**Kick-off: servo drive for rack-driven carriages**

Our dealers supply small machine builders who move carriages along gantries and transfer lines. These builders now match motor, gearbox and pinion themselves. They want one geared servomotor with its pinion, ready to bolt on. Plan for 3,000 a year at a middle price: dealers compare us with bought-in combinations, but will pay for a drive that arrives complete.

**Work**
- Push continuously with the weight of 110 kg (1.1 kN); peak torque 130 N m at the pinion.
- Travel at 0.65 m/s or more, with frequent starts and reversals.
- With power off, hold at least twice the continuous push.
- Lost motion inside the drive: at most 0.2 mm at the rack.
- Know its position after a power cut, over 30 m of travel.

**Fits to**
- Rack: straight teeth, module 2.5, 20 degrees, 25 mm wide. It lies horizontally below the pinion, 23 to 48 mm in front of the carriage's mounting face.
- Carriage: four M8 screws, 141 mm across and 100 mm in height. The fitter must be able to set the tooth play, with 8 mm of adjustment either way.
- With the rack-side fittings off, dealers also sell the unit for general use: shaft end 25 k6 x 50, spigot 80 j6 x 3, four 6.6 mm holes on a 100 mm circle.
- 400 V servo amplifier with a 24 V brake output; two M23 cables.

**Limits**
- 500 mm long, 185 mm wide, 195 mm high, everything included.
- 15 kg, with a point for a hoist.
- IP65: dusty halls, washed down now and then.

We build geared motors. We can't grind tooth flanks, and each unit is assembled by one fitter with a press and an oven. The host machine provides the guard, the limit switches and, for hanging loads, a safety catch.

---

**From rack force to motor torque**

1. **A pinion of 40 teeth.** At module 2.5 its pitch radius is 50 mm. The continuous push needs 1.08 kN x 0.05 = 54 N m, and the 130 N m peak gives 2.6 kN along the rack. The teeth also push apart with 0.95 kN, so the shaft feels 2.77 kN. With 24 teeth, the same torque would load the shaft with 4.3 kN along the rack. The face is 28 mm wide and covers the 25 mm rack with 1.5 mm to spare on each side.

2. **A reduction of 32.1.** At 4,500 rpm the pinion turns at 140 rpm, which is 0.73 m/s. At 90% efficiency the motor needs 54 / (32.1 x 0.9) = 1.9 N m continuously. For the peak I count tooth losses only, 98% a stage, so that the gears aren't overloaded: 4.3 x 32.1 x 0.94 = 130 N m. At 90% it would be 124 N m.

**Fitting the train into the envelope**

3. **The motor lies in line.** At a right angle, its 238 mm length would break the 185 mm width limit.

4. **Three helical stages.** They have 23:52, 15:57 and 15:56 teeth. Two stages would save a shaft, but 15:85 at module 1.5 needs an output wheel 134 mm across the pitch circle in place of 88 mm. At the same width that wheel alone adds 1.2 kg, and the casing grows round it.
   - Modules are 1, 1 and 1.5. At peak, the second stage carries 1,157 N over 11 mm, or 105 N/mm² when divided by the module too. The last carries 2,943 N over 19.5 mm, or 101. With a form and notch factor of about 4, the roots see some 420 MPa, which calls for carburised 16MnCr5.
   - We can't grind flanks, so they stay as hobbed, and hardened gears are paired on a rolling tester. Each gear's teeth are 0.05 mm thin. The three meshes add up to 12 minutes at the output, or 0.17 mm at the rack.
   - Pinion and wheel on each countershaft have the same hand, so their thrusts oppose each other.

5. **One housing, open at the top.** The four axes don't lie in one plane, so no single split could pass through all the bearings. All seats of the gear shafts are bored in one casting, from its two ends, and the wheels are lowered in from above.

**Carrying an overhung pinion**

6. **The front bearing sits in a nose that reaches into the output flange.** Its middle is then 75.5 mm from the pinion's middle. The second bearing is 57 mm further back. The rack alone puts 2.77 x 132.5 / 57 = 6.4 kN on the front one. With the gear forces I estimate 8.2 kN there and 6.6 kN behind. A 6206 has a static rating of 11.2 kN and the NJ 203 roller bearing 14.3 kN.

7. **The final pinion shaft runs in two 6203.** Its wheel is overhung, because the first wheel's teeth pass 9 mm from the shaft's axis and leave no room for a bearing behind. If all forces line up, the inner bearing sees 1.75 kN from the output mesh, 1.72 kN from the overhung wheel and 0.58 kN from their thrusts: 4.05 kN, against 4.75 kN static. This is the tightest bearing in the train.

8. **The output shaft is 42CrMo4.** At its front keyseat, bending and torsion combine to about 123 MPa at peak. Notches and fatigue aren't in that sum; they must be worked out before release, also for the shoulder behind, which has no fillet yet.

**Two machines from one flange**

9. **The flange and the standard shaft end stay in place underneath.** A plate and a hub turn them into a rack drive. The hub carries the shrunk-on pinion, and one M10 screw and a disc clamp both against the shaft's shoulder. A one-piece pinion would need the large bar for 64.5 mm; now only 28 mm of it is used.

10. **Slots in the plate set the tooth play.** They are 9 x 29 mm and give 10 mm either way. An eccentric ring would turn the drive as it adjusts, and would tilt the oil level and the connectors. Four M6 bolts enter the plate from behind, so its front lies flat on the carriage. At 9 kN each they hold 4 x 9 x 0.15 x 50 = 270 N m by friction. The upper two are 4 mm longer, as they also hold the front hoist lug.

11. **Two 6 mm dowels join flange and housing.** At peak each takes 130 / 0.09 = 1.4 kN. One sits in a slot, so the distance between them may scatter.

**Torque, holding and position at the rotor**

12. **A permanent-magnet motor, 73 mm square.** It has nine wound teeth, six poles and a 78 mm stack. I estimate 246 V at 4,500 rpm; with 2.7 A that makes 1.73 x 246 x 2.7 / 471 = 2.4 N m at standstill. The two magnet rows are staggered by 10 degrees against cogging.

13. **The brake sits on the rotor.** There 4 N m hold 4 x 32.1 = 128 N m at the pinion. A brake on the output would itself need at least 108 N m.

14. **The encoder counts turns.** Multi-turn encoders of this type commonly count 4,096. One rotor turn is 9.8 mm of rack, so it covers 40 m.

15. **Leads stay inside.** Two moulded ducts take them past the brake to keyed plugs in the rear shield, below two M23 angle sockets. The earth lead has its own screw.

**Keeping oil in and water out**

16. An NBR lip seal closes the output. The rotor's seal is FKM, for its speed and heat. O-rings seal flange, motor spigot and motor joints; a gasket seals the cover. The oil bath doesn't reach the nose, so that bearing is shielded and greased for life.

**Making**

- *Housing, cover, flange, both shields, rear cover:* die-cast A380. The volume pays for the dies. They ask for draft, even walls, cored bosses and 0.6 mm of stock on machined faces.
- *Motor housing:* 6063 extrusion, sawn and bored, with the same section throughout.
- *Gears:* turned, broached, hobbed, carburised, ground in the bore. Countershaft pinions are cut from their shafts.
- *Rack pinion:* C45, hobbed and induction-hardened.
- *Output shaft, rotor shaft and hub:* turned, with ground fits. *End disc and spacers:* turned.
- *Laminations:* progressive die. *End formers and ducts:* moulded PA6-GF30.
- *Plate:* S235, plasma-cut, milled and bored. *Lugs and clamp plate:* laser-cut.
- *Bought:* bearings, seals, keys, circlips, shims, brake, encoder, magnets, connectors, temperature sensor, breather, plugs and screws.

**Assembly and service**

1. Bond, insulate, wind and impregnate the stator; shrink it into the warm motor housing and pin it. Screw on the front shield.
2. Build rotor, brake and rear shield as a cartridge and check the brake's gap in the open. Slide it in, then fit motor pinion, connectors and encoder.
3. Fill the housing in the order first shaft, final shaft, output shaft. Each wheel goes in at 160 C and its shaft is pressed through it.
4. Add flange, motor, rear lug, cover and oil; then plate and front lug, hub with pinion, disc and screw.
5. In service, the end screw frees the pinion group. The rear cover, with two pry notches, opens onto encoder and plugs.

**Check against the brief**

- Continuous push: 1.9 of 2.4 N m at standstill; heating at full speed to be tested.
- Peak 130 N m: static ratings hold on all gear shafts; to be tested on the unit. The motor could give far more, so the drive's instructions state two torque limits for the builder's amplifier. As 4.3 N m may bring only 124 N m, the limit for driving is the torque at which the test unit's pinion gives 130 N m, about 130 / (32.1 x 0.9) = 4.5 N m if the efficiency is 90%. In braking the losses help the motor and load the gears more, so there the limit is lower, at about 130 x 0.9 / 32.1 = 3.6 N m.
- Speed: met, 0.73 m/s against 0.65.
- Holding: met, 2.4 times the continuous push against 2. If power fails in travel, the brake could load the gears with 4 x 32.1 / 0.9 = 143 N m, above their 130, and with more when it is cold, as its 4 N m are rated at 100 C; how much the rotor's inertia takes off is still to be calculated.
- Lost motion: 0.17 of 0.2 mm from the teeth; key and bearing play come on top. At the shaft end, 0.01 mm of key play already adds 0.01 x 50 / 12.5 = 0.04 mm, so that key needs a fit without play. To be tested.
- Position: met with an encoder of 4,096 turns, 40 m against 30; the parts list doesn't name that count yet.
- Rack, carriage, shaft end and the flange's holes: met. The pinion spans 21.5 to 49.5 mm, the slots lie 141 x 100 mm apart and give 10 mm for the 8 asked, the shaft end is 25 k6 x 50, and four 6.6 mm holes lie on 100 mm.
- Flange spigot: met. It is turned to 80 j6 and the plate is bored to 80 H7, which may need a light tap to go on. A spigot of 79.97 mm would always slip in, but lie 0.02 mm below the j6 range.
- 400 V supply, 24 V brake output and M23 cables: met, with 246 V at 4,500 rpm, a 24 V brake and two M23 sockets.
- Size: met, 450 x 166 x 175 mm within 500 x 185 x 195, over breather, connectors and hoist eyes.
- Mass: estimated at 13 kg; to be weighed.
- Hoist point: met, with two equal lugs for a two-leg sling. Measured from the plate's front face, I estimate 8.7 kg at 168 mm and 4.4 kg of rack-side fittings 11 mm ahead of it, so the centre of mass lies at (8.7 x 168 - 4.4 x 11) / 13.1 = 108 mm. The eyes stand at 24.5 and 171.5 mm; from the rear one alone the drive would hang some 40 degrees nose down.
  - Even if a slanting leg pulled sideways with the whole 130 N, a lug's neck would see 130 x 20 / 25.5 = 102 N/mm² and the front lug's two ears 130 x 43 / 45 = 124. S235 yields at 235.
  - For general use the front lug comes off with the plate. The centre of mass then lies almost below the rear eye, which is enough by itself.
- IP65: to be tested, above all at the breather, whose order must name a rating.
- Cost: not costed.
- Life under frequent reversals: to be tested, with the inner 6203 and the hobbed flanks watched first. At the continuous push and full speed, that bearing's dynamic rating of 9.95 kN gives (9.95 / 1.68)³ = 208 million turns, or 6,600 hours; the builders must be asked for their duty.
- The oil level suits one upright position only.

design.py (build123d, millimetres) builds the pieces and their assembly, and ends with product, the parts list, where each made piece names the folder of its shop programs. Its other words: bodies: what moves as one, the first standing still; joins: how the copies of a body hold; joints: a tree, each at 0 in the pose drawn; couples: gears, screws, belts and cables; cables: drawn only; order: each copy with the way it comes from, and how far; show: about six seconds of the product at work; stands: false if it is held, hung or bolted down; mounted: what a wall, door or bench holds; part_of: the larger machine; in_place: wound, tied or threaded where it sits; carries: the load of its use; yearly: how many are made in a year; spec: the ratings, loads, sizes and flows of such a product; lead: screwed in along its way; drives: what moves each axis; tools: tool points with their payload; tolerances: datums, sizes and fits that matter, by piece. Part 1 of 4:

FILE: design.py
"""Rack-and-pinion servo drive: rack pinion, slotted plate, three-stage helical gearbox, brake servomotor.

X runs from the pinion to the motor. A size that ends in _X is a station along it, from the plate's front face.
Round pieces are built along their own Z, which lies along +X in the product; their own X and Y lie along Y and Z.
"""
import functools
import math
from collections import namedtuple

from build123d import *


# ---------------------------------------------------------------- fits, threads, standard parts
PINION_PRESS, SECOND_PRESS, PRESS, OUTPUT_PRESS, RACK_PRESS = 0.01, 0.02, 0.04, 0.05, 0.04  # a ground seat over a hub's bore; warmed to 160 C, each gear slides on or takes a light press
K6 = 0.01  # a bearing's seat over its bore
SLIP = 0.03  # a turned or ground spigot under its register
NOSE_PLAY = 0.06  # the housing's milled nose under the flange's register
CAP_PLAY = 0.1  # the rear cover's spigot, which centres no bearing
CUP_PRESS = 0.08  # a sealing cap over its reamed hole
SHRINK_FIT = 0.08  # the stator over the bore of its housing, which is heated to take it
LEAD = 0.5  # lead-in chamfer
EDGE_BREAK = 0.3  # on a casting's cut edges that a hand meets
STOCK = 0.6  # left on a casting's machined faces
PITCH = {3: 0.5, 4: 0.7, 6: 1, 10: 1.5}
CLEARANCE = {3: 3.4, 4: 4.5, 6: 6.6, 10: 10.5}
DRILL_POINT = 140
CENTRE_HOLE = 3  # deep

Bearing = namedtuple("Bearing", "number bore outer width")
Circlip = namedtuple("Circlip", "d thick groove slot lug back eye gap")
Key = namedtuple("Key", "width height length shaft_depth hub_depth")
Gear = namedtuple("Gear", "module teeth helix shift x width backlash")
Ring = namedtuple("Ring", "bore cord")

# bearings, circlips, keys and O-rings
NOSE_BEARING, INNER_BEARING = Bearing("6206-2Z", 30, 62, 16), Bearing("NJ 203", 17, 40, 12)  # at 130 N m they carry up to 8.2 and 6.6 kN, of static ratings of 11.2 and 14.3
ROLLER_TRACK_D, ROLLER, ROLLER_RIB = 22.1, 6.5, 1.4  # of the NJ 203
FINAL_BEARING = Bearing(6203, 17, 40, 12)
FIRST_FRONT_BEARING, FIRST_REAR_BEARING = Bearing(6000, 10, 26, 8), Bearing(6001, 12, 28, 8)
ROTOR_FRONT_BEARING, ROTOR_REAR_BEARING = Bearing(6003, 17, 35, 10), Bearing(6201, 12, 32, 10)
CLIP_62, CLIP_40, CLIP_28 = Circlip(62, 2, 65, 2.15, 7.3, 5.5, 2.5, 8.1), Circlip(40, 1.75, 42.5, 1.85, 5.8, 3.9, 2.5, 7), Circlip(28, 1.2, 29.4, 1.3, 4.8, 2.9, 2, 5.4)  # DIN 472
CLIP_17, CLIP_16, CLIP_12 = Circlip(17, 1, 16.2, 1.1, 3.8, 2.3, 1.7, 3.5), Circlip(16, 1, 15.2, 1.1, 3.7, 2.2, 1.7, 3.3), Circlip(12, 1, 11.5, 1.1, 3.3, 1.8, 1.7, 3.3)  # DIN 471
HUB_KEY = Key(12, 8, 16, 5, 3.3)  # DIN 6885 B, with square ends
END_KEY, WHEEL_KEY, BRAKE_KEY = Key(8, 7, 40, 4, 3.3), Key(8, 7, 18, 4, 3.3), Key(6, 6, 16, 3.5, 2.8)  # DIN 6885 A
KEY_6, KEY_5, KEY_4 = Key(6, 6, 10, 3.5, 2.8), Key(5, 5, 16, 3, 2.3), Key(4, 4, 10, 2.5, 1.8)
FLANGE_RING, SPIGOT_RING, MOTOR_RING = Ring(70, 1.5), Ring(39, 1.5), Ring(61, 1.5)
RING_GROOVE, RING_DEPTH = 2, 1.25  # the cord is squeezed 17%
RING_LEAD, SPIGOT_LEAD, RING_SLOPE = 1.5, 2, 20  # an O-ring's lead-in: its length inside the motor and at the gear housing, and its angle
SEAL_WIDTH = 7
SHIM, NOSE_SHIM_BORE, FINAL_SHIM_BORE, FIRST_SHIM_BORE = 0.5, 50, 28, 20  # DIN 988; each shim's thickness is picked to leave under 0.1 of end play
SUPPORT_RING = (24, 17, 1.5)  # DIN 988, the abutment of each 6203's inner ring
THRUST_WASHER = (30, 17, 2)  # FTRC 1730; it bridges from the output wheel to the roller bearing's smaller inner ring, and bears the force that presses the wheel on
BRAKE_SHIM = (25, 18, SHIM)  # DIN 988; its thickness is picked for the brake's air gap

# ---------------------------------------------------------------- axes, as (y, z) from the output axis
AXIS_HEIGHT = 92
OUTPUT = (0, 0)
ROTOR = (0, -3.4)
FIRST_CENTRES, SECOND_CENTRES, LAST_CENTRES, FINAL_SWING = 40, 38, 56, 25  # centre distances, and the final pinion shaft's angle from straight down


def polar(radius, angle, about=(0, 0)):
    return about[0] + radius * math.cos(math.radians(angle)), about[1] + radius * math.sin(math.radians(angle))


def heading(start, end):
    return math.degrees(math.atan2(end[1] - start[1], end[0] - start[0]))


FINAL = polar(LAST_CENTRES, FINAL_SWING - 90)
ACROSS = math.dist(ROTOR, FINAL)
FIRST = polar(FIRST_CENTRES, heading(ROTOR, FINAL) - math.degrees(math.acos((FIRST_CENTRES**2 + ACROSS**2 - SECOND_CENTRES**2) / (2 * FIRST_CENTRES * ACROSS))), ROTOR)


def stage(module, small, large, centres, hand, shift, x, width, backlash):
    """Pinion and wheel; the helix angle makes up the centre distance, the pinion is 1 wider, and the backlash comes off the teeth of each."""
    helix = hand * math.degrees(math.acos(module * (small + large) / 2 / centres))
    return Gear(module, small, helix, shift, x - 0.5, width + 1, backlash), Gear(module, large, -helix, -shift, x, width, backlash)


# three helical stages, 32.1 to 1, with 12 minutes of backlash at the output
# The hardened gears are paired on a rolling tester, and their flanks stay as hobbed
MOTOR_PINION, FIRST_WHEEL = stage(1, 23, 52, FIRST_CENTRES, 1, 0, 131, 11, 0.05)
FIRST_PINION, SECOND_WHEEL = stage(1, 15, 57, SECOND_CENTRES, -1, 0.3, 107, 11, 0.05)
FINAL_PINION, OUTPUT_WHEEL = stage(1.5, 15, 56, LAST_CENTRES, 1, 0.3, 69.5, 19.5, 0.05)
FINAL_RATIO = -OUTPUT_WHEEL.teeth / FINAL_PINION.teeth
SECOND_RATIO = -SECOND_WHEEL.teeth / FIRST_PINION.teeth
FIRST_RATIO = -FIRST_WHEEL.teeth / MOTOR_PINION.teeth
RATIO = abs(FINAL_RATIO * SECOND_RATIO * FIRST_RATIO)

# ---------------------------------------------------------------- rack pinion, hub, plate
RACK_PINION = Gear(2.5, 40, 0, 0, -49.5, 28, 0.08)  # for a straight rack of module 2.5, 20 degrees
DISC_D, DISC_THICK, DISC_RECESS, SINK_D = 49.6, 8, 50.4, 22.4
HUB_D, HUB_X = 70, RACK_PINION.x + RACK_PINION.width
HUB_SPIGOT_D, HUB_START_X, HUB_BACK_X, HUB_NECK_D = 42, -41, 10, 36
PLATE_W, PLATE_H, PLATE_THICK, PLATE_CORNER, PLATE_EDGE = 160, 140, 15, 6, 0.5
SLOT_W, SLOT_L, SLOT_ACROSS, SLOT_APART = 9, 29, 141, 100
FLANGE_D, FLANGE_SPIGOT_D, BOLT_CIRCLE = 120, 80, 100  # IEC flange 120: spigot 80 j6 x 3, four holes on 100
PLATE_BORE = FLANGE_SPIGOT_D + 0.015  # 80 H7, drawn in the middle of its range
BOLT_POINTS = [polar(BOLT_CIRCLE / 2, 45 + 90 * k) for k in range(4)]

# ---------------------------------------------------------------- output flange
FLANGE_X, FLANGE_THICK, FLANGE_SPIGOT_L, FOOT_X = PLATE_THICK, 8, 3, 44
FLANGE_NECK_D, FLANGE_RECESS_D, FLANGE_WEB_X, FLANGE_WEB = 80, 73, 15.5, 4
OUTPUT_SEAL_D, OUTPUT_SEAL_X, SEAL_BOSS_D, SEAL_BOSS_X = 47, 16, 56, 25
FOOT_PADS, FOOT_R, FOOT_POCKET_R = [(0, 20), (180, 20), (250, 0)], 57, (40.8, 54.4)  # each foot's middle and the angle from there to its screws; its outside and its pocket
FOOT_CIRCLE, DOWEL_CIRCLE = 95, 90
FOOT_POINTS = [polar(FOOT_CIRCLE / 2, middle + turn) for middle, half in FOOT_PADS for turn in sorted({-half, half})]
FOOT_SEAT_X, FLANGE_RING_X, WASHER_6 = 35.5, 37, (12, 6.4, 1.6)
DOWEL_POINTS = [polar(DOWEL_CIRCLE / 2, middle) for middle, half in FOOT_PADS if half]  # two dowels carry the torque from the housing into the flange
DOWEL_D, DOWEL_L, DOWEL_BOSS_D = 6, 16, 12
DOWEL_HOLE_D, DOWEL_POSITION = DOWEL_D + SLIP, 0.02  # the dowels are tight in the housing and slip into the flange; each hole's zone about the register
DOWEL_SLOT_L, DOWEL_SLOT_W = 6.5, 6.05  # the second dowel's slot points at the first, so that their distance may scatter

# ---------------------------------------------------------------- gear housing
FRONT_X, BAND_X, STEP_X, BACK_X, MOTOR_X = 56, 94, 99.5, 155.5, 162
FRONT_HALF, BAND_HALF, BACK_HALF, JOINT_Z = 61, 64.5, 71, 43
FRONT_KNEE, FRONT_SOLE, FRONT_BEND = -54, (35, -82), 12  # where the side turns in, the corner of the bottom, their radius
BACK_KNEE, BACK_SOLE, BACK_BEND = -62, (44, -AXIS_HEIGHT), 24
EDGE_R, WALL, DRAFT, SIDE_DRAFT, ROOM_DRAFT = 3, 4, 1, 0.6, 0.85
FLUTE_Z, FLUTE_PITCH, FLUTES, FLUTE_R, FLUTE_DEEP, BAND_FLUTE_DEEP = -6, 11.5, 4, 6, 2, 1.5
MOTOR_FACE_D = 120
COVER_BOLTS = [(62, -55), (62, 0), (62, 55), (105.5, -65), (105.5, 65), (149.5, -65), (149.5, 16), (149.5, 65)]
RING_BOLT = COVER_BOLTS[6]  # stands in a scallop of the motor ring
NOSE_X, NOSE_D, NOSE_ROOT_D = 26, 70, 75
ROOM_FRONT_X, ROOM_STEP_X, ROOM_BACK_X, MIDDLE_X = 60.5, 104.5, 144.7, 92  # inner faces at the joint
HOOP_WALL, WEB_X, WEB_THICK, WEB_Z = 5, 97, 3.5, 21  # the middle bearing's hoop, and the web that ties it to both side walls
WALL_CORES, WALL_CORE_R, WALL_CORE_W, WALL_CORE_X = [(230, 11), (269, 6.6), (309, 12)], 26.4, 6.2, (87, 101)  # (angle, length) of the pockets in the thick metal below the hoop
CORE_HOLE, CORE_PLUG = (5.8, -31), (8, 3.5)  # a pin through the rear wall cores the metal between the three seats, and a cap shuts its hole
BOSS_WALL, BOLT_BOSS_R, SCREW_BOSS_R, POCKET_X, LEDGE_Z, THREADS_Z = 4, 5.3, 6, 148.5, 38, 25
FINAL_BOSS_D, FINAL_OPEN = FINAL_BEARING.outer + 2 * BOSS_WALL, 290  # the final pinion shaft's boss, and the degrees of its rim that the flange leaves uncovered
PILOT_D, PILOT_L, POCKET_DRAFT = 4.4, 14, 2.5  # cored leads of the M6 holes
MOTOR_SPIGOT_D = 42
MOTOR_BOLTS = [(y + ROTOR[0], z + ROTOR[1]) for y, z in BOLT_POINTS]
PORT_D, PORT_PITCH, PORT_BOSS_D = 10, 1, 17  # M10 x 1 oil ports
DRAIN, DRAIN_X = (0, -80.5), BACK_X - 0.5  # at the bottom of the rear wall
FRONT_DRAIN, FRONT_DRAIN_X, OIL_WAY_X = (-35.5, -66), FRONT_X - 2, 102  # low in the front wall; its drill goes on through the web and joins the two sumps
PAD_Y, PAD_X, PAD_W, PAD_FOOT, SIDE_PORTS_Z = 74, 127.5, 32, -46, (28, -2, -32)  # breather, filler and level plug on the far side

# gear shafts
SHAFT_END_D, SHAFT_END_L = 25, 50  # IEC shaft end 25 k6 x 50, with an M10 centre thread
SHAFT_X = FLANGE_X - SHAFT_END_L
NOSE_BEARING_X, INNER_BEARING_X = 32, 91
FINAL_BEARING_X = 51
FIRST_FRONT_X, FIRST_REAR_X = 97.5, 146
OUTPUT_SEAT_D, SECOND_SEAT_D, FIRST_SEAT_D, PINION_SEAT_D = 26, 16, 20, 12
SECOND_HUB_D, SECOND_HUB_L = 28, 18
OUTPUT_SPACER_D, FINAL_SPACER_D = 38, 23
SHOULDER_X, THRUST_WASHER_X = INNER_BEARING_X + INNER_BEARING.width, INNER_BEARING_X - THRUST_WASHER[2]
FINAL_CAP, FIRST_CAP = (FINAL_BEARING.outer, 4), (FIRST_REAR_BEARING.outer, 4)
NOSE_CLIP_X = NOSE_BEARING_X - SHIM - CLIP_62.thick
FINAL_CLIP_X = FINAL_BEARING_X - SHIM - CLIP_40.thick
FIRST_CLIP_X = FIRST_REAR_X + FIRST_REAR_BEARING.width + SHIM

# ---------------------------------------------------------------- gear cover
GASKET, GASKET_GAP = 0.5, 0.4  # as cut, and as the bolts squeeze it
COVER_Z, SEAT_Z, VALLEY_Z, CREST_Z, PLATEAU_Z, HUMP_Z = JOINT_Z + GASKET_GAP, 49, 50.5, 53.5, 54, 56.5
RIDGE_PITCH, RIDGE_TOP, RIDGE_FOOT, RIDGES = 18.3, 6.5, 15.5, 7
HUMP_Y, HUMP_W, PLATEAU_Y = 46, 21, 44
COVER_WALL, BOLT_POCKET_R, COVER_DRAFT = 3, 8, 2
LIP_Z, SIDE_RECESSES = 45.5, [(72, 91, 60.2), (115, 140, 69.6)]  # between the bolts the sides stand back over a lip: from x, to x, at y

# ---------------------------------------------------------------- motor
FRAME, FLAT = 73, 54  # across the square, and the width of a side between the corner rebates
GROOVE_R, SIDE_GROOVES, TOP_GROOVE = 1.2, (10, 15.8, 21.6), 21.6
SHIELD_THICK, TUBE_X, REAR_X, CAP_X, END_X = 8, 190, 342, 378, 400
STATOR_D, STATOR_BORE, STACK_X, LAMINATION, LAMINATIONS = 64, 36, 206, 0.5, 156
STACK_L = LAMINATION * LAMINATIONS
STATOR_PIN_D, STATOR_PIN_L, STATOR_PIN_R, NOTCH_W, NOTCH_R = 4, 6, FRAME / 2 - 0.2, 4.2, 30  # a pin under the nameplate keys the stack when the housing is hot
SLOTS, TOOTH_W, YOKE, SHOE, SLOT_MOUTH = 9, 6.5, 4, 1.8, 2.4
STOP_D, SPIGOT_L, SPIGOT_BORE = 62, 6, 58.5  # the stack's shoulder and the shields' spigots
FORMER_THICK, FORMER_D, FORMER_RIM, FORMER_HIGH, COIL_BUILD = 3, 60, 1.5, 7.5, 4.5  # 3 of creepage from the wire to the stack
GATE_FLAT = 0.5  # sinks a former's gate, so that its vestige clears the housing's bore
LINER, SEPARATOR, WEDGE, WEDGE_W = 0.2, 0.3, 0.5, 6.2  # the slots' insulation
POLES, CORE_D, MAGNET_THICK, MAGNET_ARC, MAGNET_ROWS, BAND_THICK = 6, 29, 2.7, 52, 2, 0.3
MAGNET_STAGGER = 360 / math.lcm(SLOTS, POLES) / MAGNET_ROWS  # the rows stand half a cogging period apart, which leaves under 1% of the rated torque
TIE_POINTS = [(sy * 30.5, sz * 21) for sy in (-1, 1) for sz in (-1, 1)]  # M4 into the housing's ends
CAP_POINTS = [(z, y) for y, z in TIE_POINTS]
TIE_SINK_D, SINK_L, FRONT_SEAT, TIE_SEAT, CAP_SEAT, LOBE_CORE_D = 7.6, 11.6, 20, 28, 6, 7.5
CAP_SINK_D, CAP_SINK_DRAFT = 8, 1.8  # the rear cover's cored sinks have DIN 974's size for an M4 head at their seat
MOTOR_SPIGOT_L, ROTOR_SEAL_D, ROTOR_TRACK_D, SHIELD_POCKET, SHOULDER_HOLE = 8, 30, 16, 4.5, 26
ROTOR_FRONT_X, ROTOR_REAR_X, WAVE_HIGH, WAVE_THICK = 166, 339, 1.7, 0.6
BRAKE_D, BRAKE_BORE, BRAKE_HUB_X, BRAKE_FACE_X, BRAKE_X = 50, 18, 293, 310, REAR_X - SPIGOT_L
ARMATURE_D, BRAKE_GAP, BRAKE_PILOT_D, BRAKE_PILOT_L, REAR_BOSS_D = 48, 0.25, 30, 2, 46
CLAMP_X, CLAMP_THICK, CLAMP_HOLE = ROTOR_REAR_X + ROTOR_REAR_BEARING.width, 3, 27
CLAMP_POINTS = [polar(19.5, angle) for angle in (60, 180, 300)]
ARM_POINTS, ARM_EAR_R, ARM_THICK = [(0, -25), (0, 25)], 4.5, 0.4
EARTH_POINT = polar(27, -25)
POWER_TURN, SENSOR_TURN, BRAKE_TURN = 50, 130, 22  # where the two lead ducts and the brake's terminal pass the rear shield
DUCT_R, DUCT_THICK, DUCT_FLOOR, DUCT_RIB, DUCT_FOOT, POLE_PITCH, DUCT_TIP_X = 25.3, 3, 1, 1.2, 4, 3, 349.5
LEAD_PLUG_X, LEAD_PLUG_L, LEAD_PLUG_WALL, PLUG_GRIP = 345.5, 8, 1, 0.03
ENCODER_D, ENCODER_X, ENCODER_L, ENCODER_BORE, STUB_END_X = 36, 357, 30, 8, 368
PAD_TOP, PAD_HALF, PAD_UNDER = 47, 29.5, 38  # the connectors' pad, from the rotor's axis
PAD_SLOPE, PAD_SETBACK = (38.5, 41.5), 1  # its front stands back over a sloping step
PRY_W, PRY_DEEP, PRY_IN = 16, 1.5, 3  # a notch for a screwdriver on each side of the rear cover
SOCKET_X, SOCKET_Y, SOCKET_FLANGE, SOCKET_HOLES, SOCKET_THICK, SOCKET_WAY = 356.5, 15, 26, 19.8, 3.5, 15  # M23 angle socket
SOCKET_D, SOCKET_HIGH, BARREL_Z, BARREL_D, BARREL_L = 23, 38, 26, 22, 38
COLLAR_D, COLLAR_HIGH, SWIVEL_D, SWIVEL_L = 21.5, 12, 18, 6
PLINTH_W, PLINTH_HIGH, SOCKET_FLAT, SOCKET_BEVEL, HEAD_L = 24, 8, 11, 6, 24
SOCKET_SCREWS = [(SOCKET_X + sx * SOCKET_HOLES / 2, side * SOCKET_Y + sy * SOCKET_HOLES / 2) for side in (-1, 1) for sx in (-1, 1) for sy in (-1, 1)]
LUG_THICK, LUG_R, LUG_UNDER, LUG_EAR_R, LUG_NECK, EYE_Z, EYE_D, EYE_HOLE = 3, 58, 38.5, 7.5, 17, 72, 22, 12
LUG_ARCH_R = 42  # clears the output flange's neck, where the second lug sits
FOIL, NAMEPLATE, NAMEPLATE_X, WARNING, WARNING_X = 0.2, (54, 36), 247, 30, 313


# ================================================================ helpers
def rounded(points):
    """A polygon; a third number rounds that corner."""
    with BuildSketch() as shape:
        with BuildLine():
            Polyline([p[:2] for p in points], close=True)
        make_face()
        for y, z, radius in (p for p in points if len(p) > 2):
            fillet(shape.vertices().sort_by_distance((y, z))[0], radius)
    face = shape.face()
    return face if face.normal_at().Z > 0 else -face


def both_sides(half):
    """The right half of an outline, from the top down, and its mirror image."""
    return [*half, *[(-p[0], *p[1:]) for p in reversed(half)]]


def disc(d):
    with BuildSketch() as shape:
        Circle(d / 2)
    return shape.face()


def sector(inner, outer, middle, half, inner_corner, outer_corner):
    """A piece of a ring, so many degrees to each side of its middle, with rounded corners."""
    with BuildSketch() as shape:
        Circle(outer)
        Circle(inner, mode=Mode.SUBTRACT)
        add(rounded([(0, 0), polar(2 * outer, middle - half), polar(2 * outer, middle + half)]), mode=Mode.INTERSECT)
        for radius, corner in ((inner, inner_corner), (outer, outer_corner)):
            fillet([shape.vertices().sort_by_distance(polar(radius, middle + side * half))[0] for side in (-1, 1)], corner)
    return shape.face()


def across(x):
    return Plane.YZ.offset(x)


def rise(length, angle):
    return length * math.tan(math.radians(angle))


def drafted(face, plane, amount, angle):
    """The face drawn out from the plane, narrowing by the draft angle."""
    with BuildPart() as prism:
        extrude(face, amount=abs(amount), dir=(0, 0, math.copysign(1, amount)))
        draft(prism.faces().filter_by(Plane.XY, reverse=True), Plane.XY, math.copysign(angle, amount))
    return prism.solid().transform_shape(plane.reverse_transform)


def turned(outline):
    """A closed outline of (radius, z), revolved."""
    with BuildPart() as body:
        revolve(Plane.XZ * rounded(outline), Axis.Z)
    return body.part


def tube(outer, inner, length, lead=LEAD):
    with BuildPart() as body:
        with BuildSketch():
            Circle(outer / 2)
            Circle(inner / 2, mode=Mode.SUBTRACT)
        extrude(amount=length)
        if lead:
            chamfer(body.edges().filter_by(GeomType.CIRCLE), lead)
    return body.part


def stepped(start, steps, inside=False):
    """(radius, z) along a shaft or bore of steps (diameter, end station), with a lead-in on each edge that stands out; a step under 1 is all lead-in."""
    way, points, z = -1 if inside else 1, [], 0
    sizes = [None, *(d for d, _ in steps), None]
    for before, (d, end), after in zip(sizes, steps, sizes[2:]):
        first, last = (LEAD if other is None or way * (d - other) >= 2 else max(way * (d - other) / 2, 0) for other in (before, after))
        points += [(d / 2 - way * first, z), (d / 2, z + first)] if first else [(d / 2, z)]
        z = end - start
        points += [(d / 2, z - last), (d / 2 - way * last, z)] if last else [(d / 2, z)]
    return [point for point, before in zip(points, [(0, 0), *points]) if math.dist(point, before) > 1e-6]


def round_body(start, steps, bores=None, centres=(False, False)):
    """centres: which ends of a shaft have a 60 degree centre hole."""
    outside, mouth = stepped(start, steps), rise(CENTRE_HOLE, 30)
    front = [(mouth, 0), (0, CENTRE_HOLE)] if centres[0] else [(0, 0)]
    back = [(0, outside[-1][1] - CENTRE_HOLE), (mouth, outside[-1][1])] if centres[1] else [(0, outside[-1][1])]
    inside = stepped(start, bores, True) if bores else front + back
    return turned([*outside, *reversed(inside)])


def drill_depth(d, depth):
    return depth + 2 * PITCH[d]


def tapped(d, depth):
    """A blind tapped hole, down from z = 0, with the drill's run-out and point."""
    core, floor = (d - PITCH[d]) / 2, -drill_depth(d, depth)
    return turned([(0, 0), (d / 2, 0), (d / 2, -depth), (core, -depth), (core, floor), (0, floor - rise(core, 90 - DRILL_POINT / 2))])


def bore(d, length):
    return turned([(0, 0), (d / 2, 0), (d / 2, length), (0, length)])


def rim_of(piece, plane):
    """The outline of the piece's largest face in that plane."""
    faces = piece.faces().filter_by(plane).filter_by(lambda face: abs(plane.to_local_coords(face.center()).Z) < 1e-3)
    return faces.sort_by(SortBy.AREA)[-1].outer_wire()


def cut_groove(d, outer, z, width):
    with Locations((0, 0, z)):
        add(tube(max(d, outer), min(d, outer), width, 0), mode=Mode.SUBTRACT)


def keyseat(key, shaft_d, z, side=0):
    """The closed keyway in a shaft, on its +X side."""
    with BuildPart() as seat:
        with BuildSketch(Plane.YZ.offset(shaft_d / 2 - key.shaft_depth)):
            with Locations((0, z)):
                SlotOverall(key.length, key.width, rotation=90)
        extrude(amount=key.height)
    return seat.part.rotate(Axis.Z, side)


def ring_lead(d, face, way, length=RING_LEAD):
    """(radius, z) of an O-ring's lead-in, from the face into a bore that runs that way."""
    return [(d / 2 + rise(length, RING_SLOPE), face), (d / 2, face + way * length)]


def keyway(key, bore_d, length):
    """The broached keyway in a hub, on its +X side."""
    with BuildPart() as way:
        Box(bore_d / 2 + key.hub_depth, key.width, length, align=(Align.MIN, Align.CENTER, Align.MIN))
    return way.part


def pitch_d(gear):
    return gear.module * gear.teeth / math.cos(math.radians(gear.helix))


def tip_d(gear):
    return pitch_d(gear) + 2 * gear.module * (1 + gear.shift)


def root_d(gear):
    return tip_d(gear) - 4.5 * gear.module


def twist(gear, length):
    """Degrees that a helical tooth turns over that length."""
    return math.degrees(2 * rise(length, gear.helix) / pitch_d(gear))


def tooth_section(gear):
    """Involute teeth, 20 degrees, in the transverse plane; one tooth stands on +X."""
    pitch, tip, root = pitch_d(gear) / 2, tip_d(gear) / 2, root_d(gear) / 2
    pressure = math.atan(rise(1, 20) / math.cos(math.radians(gear.helix)))
    base, step = pitch * math.cos(pressure), 360 / gear.teeth
    involute = lambda angle: math.tan(angle) - angle
    at_pitch = (math.pi / 2 + 2 * rise(gear.shift, 20)) / gear.teeth - gear.backlash / 2 / pitch
    half = lambda r: math.degrees(at_pitch + involute(pressure) - involute(math.acos(min(base / r, 1))))
    flank = [(r, half(r)) for r in (root + (tip - root) * k / 6 for k in range(7))]
    tooth = [Edge.make_spline([polar(r, -a) for r, a in flank]), Edge.make_three_point_arc(*[polar(tip, k * half(tip)) for k in (-1, 0, 1)]),
             Edge.make_spline([polar(r, a) for r, a in reversed(flank)]), Edge.make_three_point_arc(*[polar(root, a) for a in (half(root), step / 2, step - half(root))])]
    return Face(Wire([edge.rotate(Axis.Z, k * step) for k in range(gear.teeth) for edge in tooth]))


def toothed(gear):
    """The toothed rim from z = 0 up, solid to its axis."""
    if gear.helix:
        return Solid.extrude_linear_with_rotation(tooth_section(gear), (0, 0, 0), (0, 0, gear.width), twist(gear, gear.width))
    with BuildPart() as rim:
        extrude(tooth_section(gear), amount=gear.width)
    return rim.part


def gear_wheel(gear, bore_d, key, hub_d=0, length=0):
    """A keyed wheel; its hub stands out behind."""
    length = length or gear.width
    with BuildPart() as wheel:
        add(toothed(gear))
        if hub_d:
            add(turned([(0, gear.width), (hub_d / 2, gear.width), (hub_d / 2, length - LEAD), (hub_d / 2 - LEAD, length), (0, length)]))
        add([inside_cut(stepped(0, [(bore_d, length)], True)), keyway(key, bore_d, length)], mode=Mode.SUBTRACT)
    return wheel.part


# ================================================================ output group
PINION_BORES = [(DISC_RECESS, RACK_PINION.x + DISC_THICK), (HUB_SPIGOT_D, HUB_X)]
HUB_STEPS = [(HUB_SPIGOT_D + RACK_PRESS, HUB_X), (HUB_D, HUB_BACK_X), (HUB_NECK_D, FLANGE_X)]
HUB_BORE = SHAFT_END_D + SLIP
HUB_SEAT_R = 3  # the corners at the closed end of the key's seat
HUB_SEAT_L, HUB_KEY_X = HUB_KEY.length + HUB_SEAT_R, HUB_START_X + HUB_KEY.length / 2


def make_rack_pinion():
    with BuildPart() as pinion:
        add(toothed(RACK_PINION))
        add(turned([(0, 0), *stepped(RACK_PINION.x, PINION_BORES, True), (0, RACK_PINION.width)]), mode=Mode.SUBTRACT)
        add(keyway(HUB_KEY, HUB_SPIGOT_D, RACK_PINION.width), mode=Mode.SUBTRACT)
    return pinion.part


def make_pinion_hub():
    with BuildPart() as hub:
        add(round_body(HUB_START_X, HUB_STEPS, [(HUB_BORE, FLANGE_X)]))
        add(keyway(END_KEY, SHAFT_END_D, FLANGE_X - HUB_START_X), mode=Mode.SUBTRACT)
        with BuildSketch(Plane.YZ.offset(HUB_KEY.shaft_depth - HUB_SPIGOT_D / 2)):  # the seat is open toward the spigot's end
            RectangleRounded(HUB_KEY.width, 2 * HUB_SEAT_L, HUB_SEAT_R)
        extrude(amount=-HUB_KEY.height, mode=Mode.SUBTRACT)
    return hub.part


DISC_SINK = [(SINK_D / 2, 0), (CLEARANCE[10] / 2, (SINK_D - CLEARANCE[10]) / 2), (CLEARANCE[10] / 2, DISC_THICK)]  # for an ISO 10642 M10 head


def make_end_disc():
    with BuildPart() as end:
        add(round_body(0, [(DISC_D, DISC_THICK)]))
        add(turned([(0, 0), *DISC_SINK, (0, DISC_THICK)]), mode=Mode.SUBTRACT)
    return end.part


def make_mounting_plate():
    with BuildPart() as plate:
        with BuildSketch():
            RectangleRounded(PLATE_W, PLATE_H, PLATE_CORNER)
            Circle(PLATE_BORE / 2, mode=Mode.SUBTRACT)
            with GridLocations(SLOT_ACROSS, SLOT_APART, 2, 2):
                SlotOverall(SLOT_L, SLOT_W, rotation=90, mode=Mode.SUBTRACT)
        extrude(amount=PLATE_THICK)
        chamfer(plate.faces().filter_by(Axis.Z).edges(), PLATE_EDGE)
        with Locations(*BOLT_POINTS):
            Hole(6 / 2)
    return plate.part


# The flange's own z is 0 on the face that lies against the plate.
FLANGE_L = FOOT_X - FLANGE_X
FLANGE_WEB_Z, SEAL_FLOOR_Z, SEAL_BOSS_Z = FLANGE_WEB_X - FLANGE_X, OUTPUT_SEAL_X + SEAL_WIDTH - FLANGE_X, SEAL_BOSS_X - FLANGE_X
FLANGE_HOLE_D = OUTPUT_SEAL_D - 8


@functools.cache
def flange_casting():
    back, web, end = FLANGE_THICK, FLANGE_WEB_Z + FLANGE_WEB, FLANGE_L + STOCK
    face, front, nose, seat = -STOCK, -FLANGE_SPIGOT_L - STOCK, NOSE_D / 2 - STOCK, OUTPUT_SEAL_D / 2 - STOCK
    with BuildPart() as casting:
        add(turned([
            (FLANGE_RECESS_D / 2, front), (FLANGE_SPIGOT_D / 2 + STOCK - 0.2, front), (FLANGE_SPIGOT_D / 2 + STOCK, face),
            (FLANGE_D / 2 + STOCK + 0.3, face), (FLANGE_D / 2 + STOCK, back), (FLANGE_NECK_D / 2 + 0.5, back, 0.8), (FLANGE_NECK_D / 2, end),
            (nose, end), (nose - 0.6, web, 1.5), (SEAL_BOSS_D / 2 + 0.4, web, 2), (SEAL_BOSS_D / 2, SEAL_BOSS_Z),
            (FLANGE_HOLE_D / 2 - STOCK - 0.3, SEAL_BOSS_Z), (FLANGE_HOLE_D / 2 - STOCK, SEAL_FLOOR_Z - STOCK), (seat - 0.4, SEAL_FLOOR_Z - STOCK, 0.8),
            (seat, FLANGE_WEB_Z), (FLANGE_RECESS_D / 2 - 0.3, FLANGE_WEB_Z, 0.8)]))
        for middle, half in FOOT_PADS:
            add(drafted(sector(NOSE_D / 2 + 1, FOOT_R, middle, half + 11, 1, 5), Plane.XY.offset(back - 1), end - back + 1, 1.5))
            add(drafted(sector(*FOOT_POCKET_R, middle, half + 8.2, 2, 2.5), Plane.XY.offset(face), FOOT_SEAT_X - FLANGE_X - face, 1.5), mode=Mode.SUBTRACT)
    return casting.part


FLANGE_FRONT = [(FLANGE_SPIGOT_D / 2 - LEAD, -FLANGE_SPIGOT_L), (FLANGE_SPIGOT_D / 2, LEAD - FLANGE_SPIGOT_L), (FLANGE_SPIGOT_D / 2, 0),
                (FLANGE_D / 2 - LEAD, 0), (FLANGE_D / 2, LEAD), (FLANGE_D / 2, FLANGE_THICK + 1)]
FLANGE_BACK, FLANGE_FOOT = Plane.XY.offset(FLANGE_THICK), Plane.XY.offset(FLANGE_L)
FLANGE_SEAL_BORE = [(OUTPUT_SEAL_D / 2 + LEAD, FLANGE_WEB_Z), (OUTPUT_SEAL_D / 2, FLANGE_WEB_Z + 1), (OUTPUT_SEAL_D / 2, SEAL_FLOOR_Z), (FLANGE_HOLE_D / 2, SEAL_FLOOR_Z), (FLANGE_HOLE_D / 2, SEAL_BOSS_Z + 1)]
FLANGE_REGISTER = [(NOSE_D / 2 + LEAD, FLANGE_L), (NOSE_D / 2, FLANGE_L - 1), (NOSE_D / 2, NOSE_X - FLANGE_X - 0.5), (NOSE_D / 2 - 1.5, NOSE_X - FLANGE_X - 0.5)]


def outside_cut(outline, way, far=70):
    """What the lathe takes off the end and outside, beyond an outline that starts on the end face."""
    z = outline[0][1]
    return turned([(0, z), *outline, (far, outline[-1][1]), (far, z + 5 * way), (0, z + 5 * way)])


def inside_cut(outline):
    return turned([(0, outline[0][1]), *outline, (0, outline[-1][1])])


def make_output_flange():
    with BuildPart() as flange:
        add(flange_casting())
        add(outside_cut(FLANGE_FRONT, -1), mode=Mode.SUBTRACT)
        add(inside_cut(FLANGE_SEAL_BORE), mode=Mode.SUBTRACT)
        split(bisect_by=FLANGE_FOOT, keep=Keep.BOTTOM)
        chamfer(rim_of(flange, FLANGE_BACK).edges(), LEAD)
        chamfer(rim_of(flange, FLANGE_FOOT).edges(), EDGE_BREAK)
        add(inside_cut(FLANGE_REGISTER), mode=Mode.SUBTRACT)
        cut_groove(NOSE_D + 2 * RING_DEPTH, NOSE_D - 1, FLANGE_RING_X - FLANGE_X, RING_GROOVE)
        with Locations(*BOLT_POINTS, *FOOT_POINTS):
            Hole(CLEARANCE[6] / 2)
        with Locations(DOWEL_POINTS[0]):
            Hole(DOWEL_HOLE_D / 2)
        with BuildSketch(FLANGE_FOOT):
            with Locations(DOWEL_POINTS[1]):
                SlotOverall(DOWEL_SLOT_L, DOWEL_SLOT_W)
        extrude(amount=FOOT_SEAT_X - FOOT_X, mode=Mode.SUBTRACT)
    return flange.part


# ================================================================ gear train
OUTPUT_STEPS = [(SHAFT_END_D + K6, FLANGE_X), (NOSE_BEARING.bore, NOSE_BEARING_X - 4), (OUTPUT_SPACER_D - 2, NOSE_BEARING_X), (NOSE_BEARING.bore + K6, OUTPUT_WHEEL.x - 1),
                (OUTPUT_SEAT_D + OUTPUT_PRESS, THRUST_WASHER_X - 0.5), (INNER_BEARING.bore + K6, SHOULDER_X + 3)]
END_KEY_X, OUTPUT_KEY_X, END_THREAD = FLANGE_X - SHAFT_END_L / 2, OUTPUT_WHEEL.x + WHEEL_KEY.length / 2 + 0.2, 22


def make_output_shaft():
    with BuildPart() as shaft:
        add(round_body(SHAFT_X, OUTPUT_STEPS, centres=(False, True)))
        add(keyseat(END_KEY, SHAFT_END_D, END_KEY_X - SHAFT_X), mode=Mode.SUBTRACT)
        add(keyseat(WHEEL_KEY, OUTPUT_SEAT_D, OUTPUT_KEY_X - SHAFT_X), mode=Mode.SUBTRACT)
        cut_groove(CLIP_17.groove, CLIP_17.d + 1, SHOULDER_X - SHAFT_X, CLIP_17.slot)
        add(tapped(10, END_THREAD), rotation=(180, 0, 0), mode=Mode.SUBTRACT)
    return shaft.part


def make_output_wheel():
    return gear_wheel(OUTPUT_WHEEL, OUTPUT_SEAT_D, WHEEL_KEY)


def make_second_wheel():
    return gear_wheel(SECOND_WHEEL, SECOND_SEAT_D, KEY_5, SECOND_HUB_D, SECOND_HUB_L)


def make_first_wheel():
    return gear_wheel(FIRST_WHEEL, FIRST_SEAT_D, KEY_6)


def make_motor_pinion():
    return gear_wheel(MOTOR_PINION, PINION_SEAT_D, KEY_4)


OUTPUT_SPACER = (OUTPUT_SPACER_D, NOSE_BEARING.bore + 0.1, OUTPUT_WHEEL.x - NOSE_BEARING_X - NOSE_BEARING.width)
FINAL_SPACER = (FINAL_SPACER_D, SECOND_SEAT_D + 0.1, SECOND_WHEEL.x - SHOULDER_X)


def make_output_spacer():
    return tube(*OUTPUT_SPACER)


def make_final_spacer():
    return tube(*FINAL_SPACER)


def pinion_shaft(gear, start, steps, key, seat_d, key_x):
    """A shaft with its pinion cut from the solid, and a keyseat; its wheel is shrunk on against a shoulder or a spacer."""
    with BuildPart() as shaft:
        add(round_body(start, steps, centres=(True, True)))
        with Locations((0, 0, gear.x - start)):
            add(toothed(gear))
        add(keyseat(key, seat_d, key_x - start), mode=Mode.SUBTRACT)
    return shaft.part


FINAL_START_X, SECOND_KEY_X, FINAL_COLLAR_D = FINAL_BEARING_X, SECOND_WHEEL.x + SECOND_HUB_L / 2, 20.5
SECOND_CLIP_X = SECOND_WHEEL.x + SECOND_HUB_L  # a circlip holds the overhung second wheel on the shaft's end
SUPPORT_RINGS_X = (FINAL_BEARING_X + FINAL_BEARING.width, INNER_BEARING_X - SUPPORT_RING[2])
FINAL_STEPS = [(FINAL_BEARING.bore + K6, SUPPORT_RINGS_X[0] + SUPPORT_RING[2]), (FINAL_COLLAR_D, SUPPORT_RINGS_X[1]), (FINAL_BEARING.bore + K6, SHOULDER_X - 0.5),
               (SECOND_SEAT_D + SECOND_PRESS, SECOND_CLIP_X + 3)]


def make_final_pinion_shaft():
    with BuildPart() as shaft:
        add(pinion_shaft(FINAL_PINION, FINAL_START_X, FINAL_STEPS, KEY_5, SECOND_SEAT_D, SECOND_KEY_X))
        cut_groove(CLIP_16.groove, CLIP_16.d + 1, SECOND_CLIP_X - FINAL_START_X, CLIP_16.slot)
    return shaft.part


FIRST_START_X, FIRST_KEY_X = FIRST_FRONT_X, FIRST_WHEEL.x + FIRST_WHEEL.width / 2
FIRST_NECK_D, FIRST_COLLAR_D, FIRST_ABUTMENT_D = 13.5, 24, 16
FIRST_STEPS = [(FIRST_FRONT_BEARING.bore + K6, FIRST_FRONT_X + FIRST_FRONT_BEARING.width), (FIRST_NECK_D, FIRST_WHEEL.x - 1), (FIRST_SEAT_D + PRESS, FIRST_WHEEL.x + FIRST_WHEEL.width),
               (FIRST_COLLAR_D, FIRST_REAR_X - 1), (FIRST_ABUTMENT_D, FIRST_REAR_X), (FIRST_REAR_BEARING.bore + K6, FIRST_REAR_X + FIRST_REAR_BEARING.width)]


def make_first_pinion_shaft():
    return pinion_shaft(FIRST_PINION, FIRST_START_X, FIRST_STEPS, KEY_6, FIRST_SEAT_D, FIRST_KEY_X)


# ================================================================ gear housing
RAW_JOINT_Z = JOINT_Z + STOCK


def hull(half, knee, sole, bend, lean=0, inset=0):
    """The housing's section, drawn on above the joint: upright sides, slanted lower corners and a flat bottom."""
    top = JOINT_Z + 10
    return rounded(both_sides([(half + rise(top - JOINT_Z, lean), top), (half - rise(JOINT_Z - knee, lean), knee + 0.4 * inset, bend - inset), (sole[0] - 0.4 * inset, sole[1] + inset, bend - inset)]))


def room_plan(start, end, half, notch=BOLT_BOSS_R):
    """A chamber seen from above, with the bolts' bosses standing into it."""
    with BuildSketch() as plan:
        with Locations(((start + end) / 2, 0)):
            Rectangle(end - start, 2 * half)
        with Locations(*[point for point in COVER_BOLTS if point[0] < ROOM_BACK_X]):
            Circle(notch, mode=Mode.SUBTRACT)
        fillet(plan.vertices(), 2.5)
    return plan.face()


def softened(sketch, radius=1.5, least=60):
    """The faces of a sketch that are worth a core, with their corners rounded."""
    def corners(face):
        edges = face.outer_wire().order_edges()
        return [face.vertices().sort_by_distance(a @ 1)[0] for a, b in zip(edges, [*edges[1:], edges[0]]) if (a % 1).dot(b % 0) < 0.99]

    return [face.fillet_2d(radius, corners(face)) for face in sketch.faces() if face.area > least]


def rear_pockets():
    """The hollows of the rear wall, as one part: inside the motor ring, behind the ring's cover bolt, and round the ring"""
    with BuildSketch() as inner:
        with Locations(ROTOR):
            Circle(MOTOR_FACE_D / 2 - BOSS_WALL)
            Circle(MOTOR_SPIGOT_D / 2 + BOSS_WALL, mode=Mode.SUBTRACT)
            with PolarLocations(MOTOR_FACE_D / 4, 3, -45, 270):
                Rectangle(MOTOR_FACE_D / 2, WALL - 1, mode=Mode.SUBTRACT)
        with Locations(*MOTOR_BOLTS):
            Circle(SCREW_BOSS_R + 0.5, mode=Mode.SUBTRACT)
        with Locations(FIRST):
            Circle(FIRST_REAR_BEARING.outer / 2 + BOSS_WALL, mode=Mode.SUBTRACT)
        with Locations(CORE_HOLE):
            Circle(CORE_PLUG[0] / 2 + 3, mode=Mode.SUBTRACT)
        with Locations((0, LEDGE_Z)):
            Rectangle(MOTOR_FACE_D, MOTOR_FACE_D, align=(Align.CENTER, Align.MIN), mode=Mode.SUBTRACT)
    with BuildSketch() as outer:
        add(hull(BACK_HALF - WALL, BACK_KNEE + 1, BACK_SOLE, BACK_BEND, SIDE_DRAFT, WALL))
        with Locations(ROTOR):
            Circle(MOTOR_FACE_D / 2 + 0.6, mode=Mode.SUBTRACT)
        with Locations((0, LEDGE_Z)):
            Rectangle(2 * BACK_HALF, MOTOR_FACE_D, align=(Align.CENTER, Align.MIN), mode=Mode.SUBTRACT)
        with Locations(*[(side * BACK_HALF, THREADS_Z) for side in (-1, 1)]):
            Rectangle(4 * BOLT_BOSS_R + 1, MOTOR_FACE_D, align=(Align.CENTER, Align.MIN), mode=Mode.SUBTRACT)
        with Locations((0, -AXIS_HEIGHT)), GridLocations(BACK_SOLE[0], 0, 2, 1):
            Rectangle(WALL - 1, AXIS_HEIGHT, mode=Mode.SUBTRACT)
        with Locations(DRAIN):
            SlotOverall(PORT_BOSS_D, PORT_BOSS_D - 2, rotation=90, mode=Mode.SUBTRACT)
    with BuildPart() as pockets:
        add([drafted(face, across(MOTOR_X + STOCK), POCKET_X - MOTOR_X - STOCK, POCKET_DRAFT) for face in softened(inner)])
        boss = rounded([(RING_BOLT[1] + side * (BOLT_BOSS_R + 0.3), z, 3) for side, z in ((-1, THREADS_Z), (1, THREADS_Z), (1, JOINT_Z), (-1, JOINT_Z))])
        add(drafted(boss, across(POCKET_X - 1), BACK_X - POCKET_X, POCKET_DRAFT), mode=Mode.SUBTRACT)
        add([drafted(face, across(BACK_X), POCKET_X - BACK_X, POCKET_DRAFT) for face in softened(outer)])
    return pockets.part


def pilot(plane, depth=PILOT_L, d=PILOT_D):
    """A tapered pin that goes in against the plane's normal."""
    return drafted(disc(d), plane, -depth, 2)


def slot(y, top, foot, width):
    with BuildSketch() as shape:
        with Locations((y, (top + foot) / 2)):
            SlotOverall(top - foot, width, rotation=90)
    return shape.face()


def front_reliefs():
    """Slots that core out the cover bolts' bosses below their threads"""
    corners = [drafted(slot(side * 54, THREADS_Z, FRONT_KNEE, 4.5), across(FRONT_X - 0.1), 6.5, POCKET_DRAFT) for side in (-1, 1)]
    steps = [drafted(slot(side * (BAND_HALF + 1.4), THREADS_Z, BACK_KNEE + 8, 2.6), across(STEP_X - 0.1), 7.5, POCKET_DRAFT) for side in (-1, 1)]
    knees = [pilot(Plane((STEP_X - 0.1, side * (BAND_HALF - 2), BACK_KNEE + 2.5), z_dir=(-1, 0, 0)), 7) for side in (-1, 1)]
    return [*corners, *steps, *knees, drafted(slot(-2.8, -NOSE_ROOT_D / 2 - 0.5, FRONT_SOLE[1] + 4.5, 4), across(FRONT_X - 0.1), 7, POCKET_DRAFT)]


def wall_relief():
    """The blade that hollows the middle wall from below, up to the bearings' rings"""
    front, back, left, right = MIDDLE_X + 2, STEP_X + EDGE_R - 0.5, -26, 43
    with BuildPart() as blade:
        add(drafted(rounded([(x, y, 2) for x, y in ((front, left), (back, left), (back, right), (front, right))]), Plane.XY.offset(-AXIS_HEIGHT - 1), 41, 1.3))
        add([along(point, bore(size.outer + 2 * BOSS_WALL, MOTOR_X)) for point, size in ((FIRST, FIRST_FRONT_BEARING), (FINAL, FINAL_BEARING))], mode=Mode.SUBTRACT)
    return blade.solids().sort_by(Axis.Z)[0]


def flutes(half, deep, start):
    """The grooves low on both sides, from that station back to the step."""
    axes = [Plane((start - 1, side * (half + FLUTE_R - deep), FLUTE_Z - k * FLUTE_PITCH), z_dir=(1, 0, 0)) for side in (-1, 1) for k in range(FLUTES)]
    return [drafted(disc(2 * FLUTE_R), axis, STEP_X + 3 - start, DRAFT) for axis in axes]

@functools.cache
def housing_outside():
    """The casting's outside, before the chambers and bores are cored."""
    front_l, band_l = STEP_X + 1 - FRONT_X, STEP_X + 1 - BAND_X
    with BuildPart() as front:
        add(drafted(hull(FRONT_HALF + rise(front_l, DRAFT), FRONT_KNEE, FRONT_SOLE, FRONT_BEND), across(STEP_X + 1), -front_l, DRAFT))
        fillet(front.faces().sort_by(Axis.X)[0].edges().filter_by(lambda e: e.center().Z < RAW_JOINT_Z), EDGE_R)
        add(flutes(FRONT_HALF, FLUTE_DEEP, FRONT_X), mode=Mode.SUBTRACT)
    with BuildPart() as band:
        add(drafted(hull(BAND_HALF, FRONT_KNEE + 2, (FRONT_SOLE[0], FRONT_SOLE[1] - 1), FRONT_BEND + 3), across(STEP_X + 1), -band_l, 2 * DRAFT))
        fillet(band.faces().sort_by(Axis.X)[0].edges().filter_by(lambda e: e.center().Z < RAW_JOINT_Z), EDGE_R - 1)
        add(flutes(BAND_HALF, BAND_FLUTE_DEEP, BAND_X), mode=Mode.SUBTRACT)
    with BuildPart() as back:
        extrude(across(STEP_X) * hull(BACK_HALF, BACK_KNEE, BACK_SOLE, BACK_BEND, SIDE_DRAFT), amount=BACK_X - STEP_X)
        fillet(back.faces().filter_by(Axis.X).edges().filter_by(lambda e: e.center().Z < RAW_JOINT_Z), EDGE_R)
    with BuildPart() as outside:
        add([front.part, band.part, back.part])
        add(drafted(rounded([(PAD_X - PAD_W / 2, BACK_HALF - 5), (PAD_X + PAD_W / 2, BACK_HALF - 5), (PAD_X + PAD_W / 2, PAD_Y + 1.5), (PAD_X - PAD_W / 2, PAD_Y + 1.5)]),
                    Plane.XY.offset(RAW_JOINT_Z + 1), PAD_FOOT - RAW_JOINT_Z - 1, SIDE_DRAFT))
        bosses = [(OUTPUT, NOSE_D + STOCK, NOSE_X - STOCK), (OUTPUT, NOSE_ROOT_D, FOOT_X - STOCK), (FINAL, FINAL_BOSS_D, FOOT_X - STOCK),
                  *[(point, 2 * SCREW_BOSS_R + 1, FOOT_X - STOCK) for point in FOOT_POINTS], *[(point, DOWEL_BOSS_D, FOOT_X - STOCK) for point in DOWEL_POINTS]]
        for point in (*FOOT_POINTS, *DOWEL_POINTS):  # ribs from the nose to the bosses of screws and dowels
            rib = rounded([(*polar(radius, heading(OUTPUT, point) + turn), 1) for radius, turn in ((30, -4), (47, -2.5), (47, 2.5), (30, 4))])
            add(drafted(rib, across(FRONT_X + 1), FOOT_X - STOCK - FRONT_X - 1, 1.5))
        for point, d, x in bosses:
            add(drafted(disc(d + 2 * rise(FRONT_X + 1 - x, 1.5)), Plane((FRONT_X + 1, *point), (0, 1, 0), (1, 0, 0)), x - FRONT_X - 1, 1.5))
        add(drafted(disc(PORT_BOSS_D), Plane((FRONT_X + EDGE_R, *FRONT_DRAIN), (0, 1, 0), (1, 0, 0)), FRONT_DRAIN_X - STOCK - FRONT_X - EDGE_R, 3))
        taper = [(NOSE_D / 2 + rise(x - NOSE_X - SPIGOT_LEAD, RING_SLOPE), x) for x in (NOSE_X - 1, NOSE_X + 2 * SPIGOT_LEAD)]  # leads the flange's O-ring on
        add(along(OUTPUT, turned([*taper, (taper[1][0], taper[0][1])])), mode=Mode.SUBTRACT)
        split(bisect_by=Plane.XY.offset(RAW_JOINT_Z), keep=Keep.BOTTOM)
        with BuildPart() as ring:
            add(drafted(disc(MOTOR_FACE_D + 0.6), Plane((BACK_X - 1, *ROTOR), (0, 1, 0), (1, 0, 0)), MOTOR_X + STOCK - BACK_X + 1, 2 * DRAFT))
            extrude(Plane.XZ * rounded([(BACK_X - 2, RAW_JOINT_Z), (BACK_X + 0.3, RAW_JOINT_Z), (BACK_X + 0.8, RAW_JOINT_Z + 15), (BACK_X - 2, RAW_JOINT_Z + 15)]), amount=BACK_HALF, both=True, mode=Mode.SUBTRACT)
            add(drafted(disc(2 * BOLT_POCKET_R + 1), Plane((*RING_BOLT, RAW_JOINT_Z + 15)), -15, COVER_DRAFT), mode=Mode.SUBTRACT)
        add([*rear_pockets().solids(), *front_reliefs(), wall_relief()], mode=Mode.SUBTRACT)
    return outside.part


@functools.cache
def housing_room():
    """The two chambers, open at the top, with the middle wall standing between them"""
    top, deep = Plane.XY.offset(RAW_JOINT_Z), -RAW_JOINT_Z - AXIS_HEIGHT
    ring, final = INNER_BEARING.outer / 2 + HOOP_WALL, FINAL_BEARING.outer / 2 + BOSS_WALL
    left, right, web = FIRST[0] - FIRST_FRONT_BEARING.outer / 2 - BOSS_WALL, FINAL[0] + final, WEB_THICK / 2 + rise(WEB_Z + AXIS_HEIGHT, ROOM_DRAFT)
    outline = [(left - 1, -AXIS_HEIGHT), (left, FIRST[1] + 7, 10), (-ring - 0.4, FIRST[1] + 12, 1.5), (-ring + 0.4, ring, ring - 2), (ring - 0.4, ring, ring - 2),
               (ring + 0.4, FINAL[1] + final + 0.5, 1.5), (right, FINAL[1] + final - 6, 20), (right + 1, -AXIS_HEIGHT)]
    with BuildPart() as middle:
        extrude(across(MIDDLE_X - 5) * rounded(outline), amount=40)
        extrude(Plane.XZ * rounded([(MIDDLE_X, RAW_JOINT_Z), (MIDDLE_X + rise(deep, ROOM_DRAFT), -AXIS_HEIGHT), (FRONT_X, -AXIS_HEIGHT), (FRONT_X, RAW_JOINT_Z)]), amount=BACK_HALF, both=True, mode=Mode.SUBTRACT)
        extrude(Plane.XZ.shift_origin((WEB_X, 0, 0)) * rounded(both_sides([(WEB_THICK / 2, WEB_Z, 1), (web, -AXIS_HEIGHT)])), amount=BACK_HALF, both=True)
    with BuildPart() as front:
        add(drafted(room_plan(ROOM_FRONT_X, ROOM_STEP_X + 12, FRONT_HALF - WALL), top, deep, ROOM_DRAFT))
        extrude(across(FRONT_X) * hull(FRONT_HALF - WALL + 1, FRONT_KNEE + 1, FRONT_SOLE, FRONT_BEND, inset=WALL + 0.5), amount=BACK_X - FRONT_X, mode=Mode.INTERSECT)
        add(middle.part, mode=Mode.SUBTRACT)
    with BuildPart() as back:
        add(drafted(room_plan(ROOM_STEP_X, ROOM_BACK_X, BACK_HALF - WALL), top, deep, ROOM_DRAFT))
        extrude(across(FRONT_X) * hull(BACK_HALF - WALL + 1, BACK_KNEE + 1, BACK_SOLE, BACK_BEND, inset=WALL + 0.5), amount=BACK_X - FRONT_X, mode=Mode.INTERSECT)
    with BuildPart() as room:
        add([front.part, back.part])
    return room.part


def along(point, solid):
    """A round solid whose z is a station, laid along X through (y, z)."""
    return Plane((0, *point), (0, 1, 0), (1, 0, 0)) * solid


def core_pin(point, stages):
    """A tapered pin of (diameter of the finished bore, from, to) stages."""
    outline = [p for d, start, end in stages for p in ((d / 2 - 0.4, start), (d / 2 - 0.4 - rise(abs(end - start), 0.8), end))]
    return along(point, inside_cut(outline))


OUTPUT_SHOULDER_D, FINAL_SHOULDER_D, FIRST_SHOULDER_D = 34, 34, 23
BRIDGE_X, BRIDGE_Z = FRONT_X + 1, 25.5  # behind the nose, metal stays under the middle cover bolt


def front_pins():
    floor, through, (root, tip) = SHOULDER_X - STOCK, ROOM_STEP_X + 4, WALL_CORE_X
    bridge = extrude(Plane.XZ * rounded([(BRIDGE_X, BRIDGE_Z + 0.5), (root + 1, BRIDGE_Z), (root + 1, JOINT_Z), (BRIDGE_X, JOINT_Z)]), amount=FRONT_HALF, both=True, mode=Mode.PRIVATE)
    fingers = [drafted(slot(WALL_CORE_R, length / 2, -length / 2, WALL_CORE_W).rotate(Axis.Z, angle), across(root), tip - root, 2) for angle, length in WALL_CORES]
    return [core_pin(OUTPUT, [(NOSE_BEARING.outer, NOSE_X - STOCK, root), (INNER_BEARING.outer, root, floor), (OUTPUT_SHOULDER_D + 0.8, floor, through)]) - bridge + fingers,
            core_pin(FINAL, [(FINAL_BEARING.outer, FOOT_X - STOCK, ROOM_FRONT_X + 3), (FINAL_BEARING.outer - 0.6, MIDDLE_X - 3, floor), (FINAL_SHOULDER_D + 0.8, floor, through)]),
            core_pin(FRONT_DRAIN, [(PORT_D - PORT_PITCH, FRONT_DRAIN_X - STOCK, ROOM_FRONT_X + 3)]),
            *[pilot(Plane((FOOT_X - STOCK, *point), z_dir=(-1, 0, 0))) for point in (*FOOT_POINTS, *DOWEL_POINTS)]]


def rear_pins():
    face, inner, through, floor = MOTOR_X + STOCK, ROOM_BACK_X - 4, ROOM_STEP_X + 4, FIRST_FRONT_X + STOCK
    taper = [(MOTOR_SPIGOT_D / 2 + rise(x - MOTOR_X + SPIGOT_LEAD, RING_SLOPE), x) for x in (face, MOTOR_X - 2 * SPIGOT_LEAD)]  # leads the motor's O-ring in
    return [core_pin(ROTOR, [(MOTOR_SPIGOT_D, face, inner)]) + along(ROTOR, inside_cut(taper)), core_pin(DRAIN, [(PORT_D - PORT_PITCH, BACK_X, inner)]),
            core_pin(FIRST, [(FIRST_REAR_BEARING.outer, face, inner), (FIRST_REAR_BEARING.outer - 1, inner, through), (FIRST_FRONT_BEARING.outer, through, floor), (FIRST_SHOULDER_D + 0.8, floor, MIDDLE_X - 3)]),
            core_pin(CORE_HOLE, [(CORE_PLUG[0], face, MIDDLE_X - 3)]),
            *[pilot(Plane((face, *point), z_dir=(1, 0, 0))) for point in (*MOTOR_BOLTS, polar(BOLT_CIRCLE / 2 + 5, 232.5, ROTOR))],
            *[pilot(Plane((face, *polar(BOLT_CIRCLE / 2 + 5, angle, ROTOR)), z_dir=(1, 0, 0)), 6, 3.4) for angle in (53, 127)]]


def top_pins():
    return [*[pilot(Plane((*point, RAW_JOINT_Z))) for point in COVER_BOLTS], *[pilot(Plane((RING_BOLT[0] + 0.5, side * 42, RAW_JOINT_Z)), 7) for side in (-1, 1)]]


@functools.cache
def housing_casting():
    with BuildPart() as casting:
        add(housing_outside())
        add([housing_room(), *front_pins(), *rear_pins(), *top_pins()], mode=Mode.SUBTRACT)
    return casting.part


Seat = namedtuple("Seat", "point d mouth floor lead")
Groove = namedtuple("Groove", "point clip x")
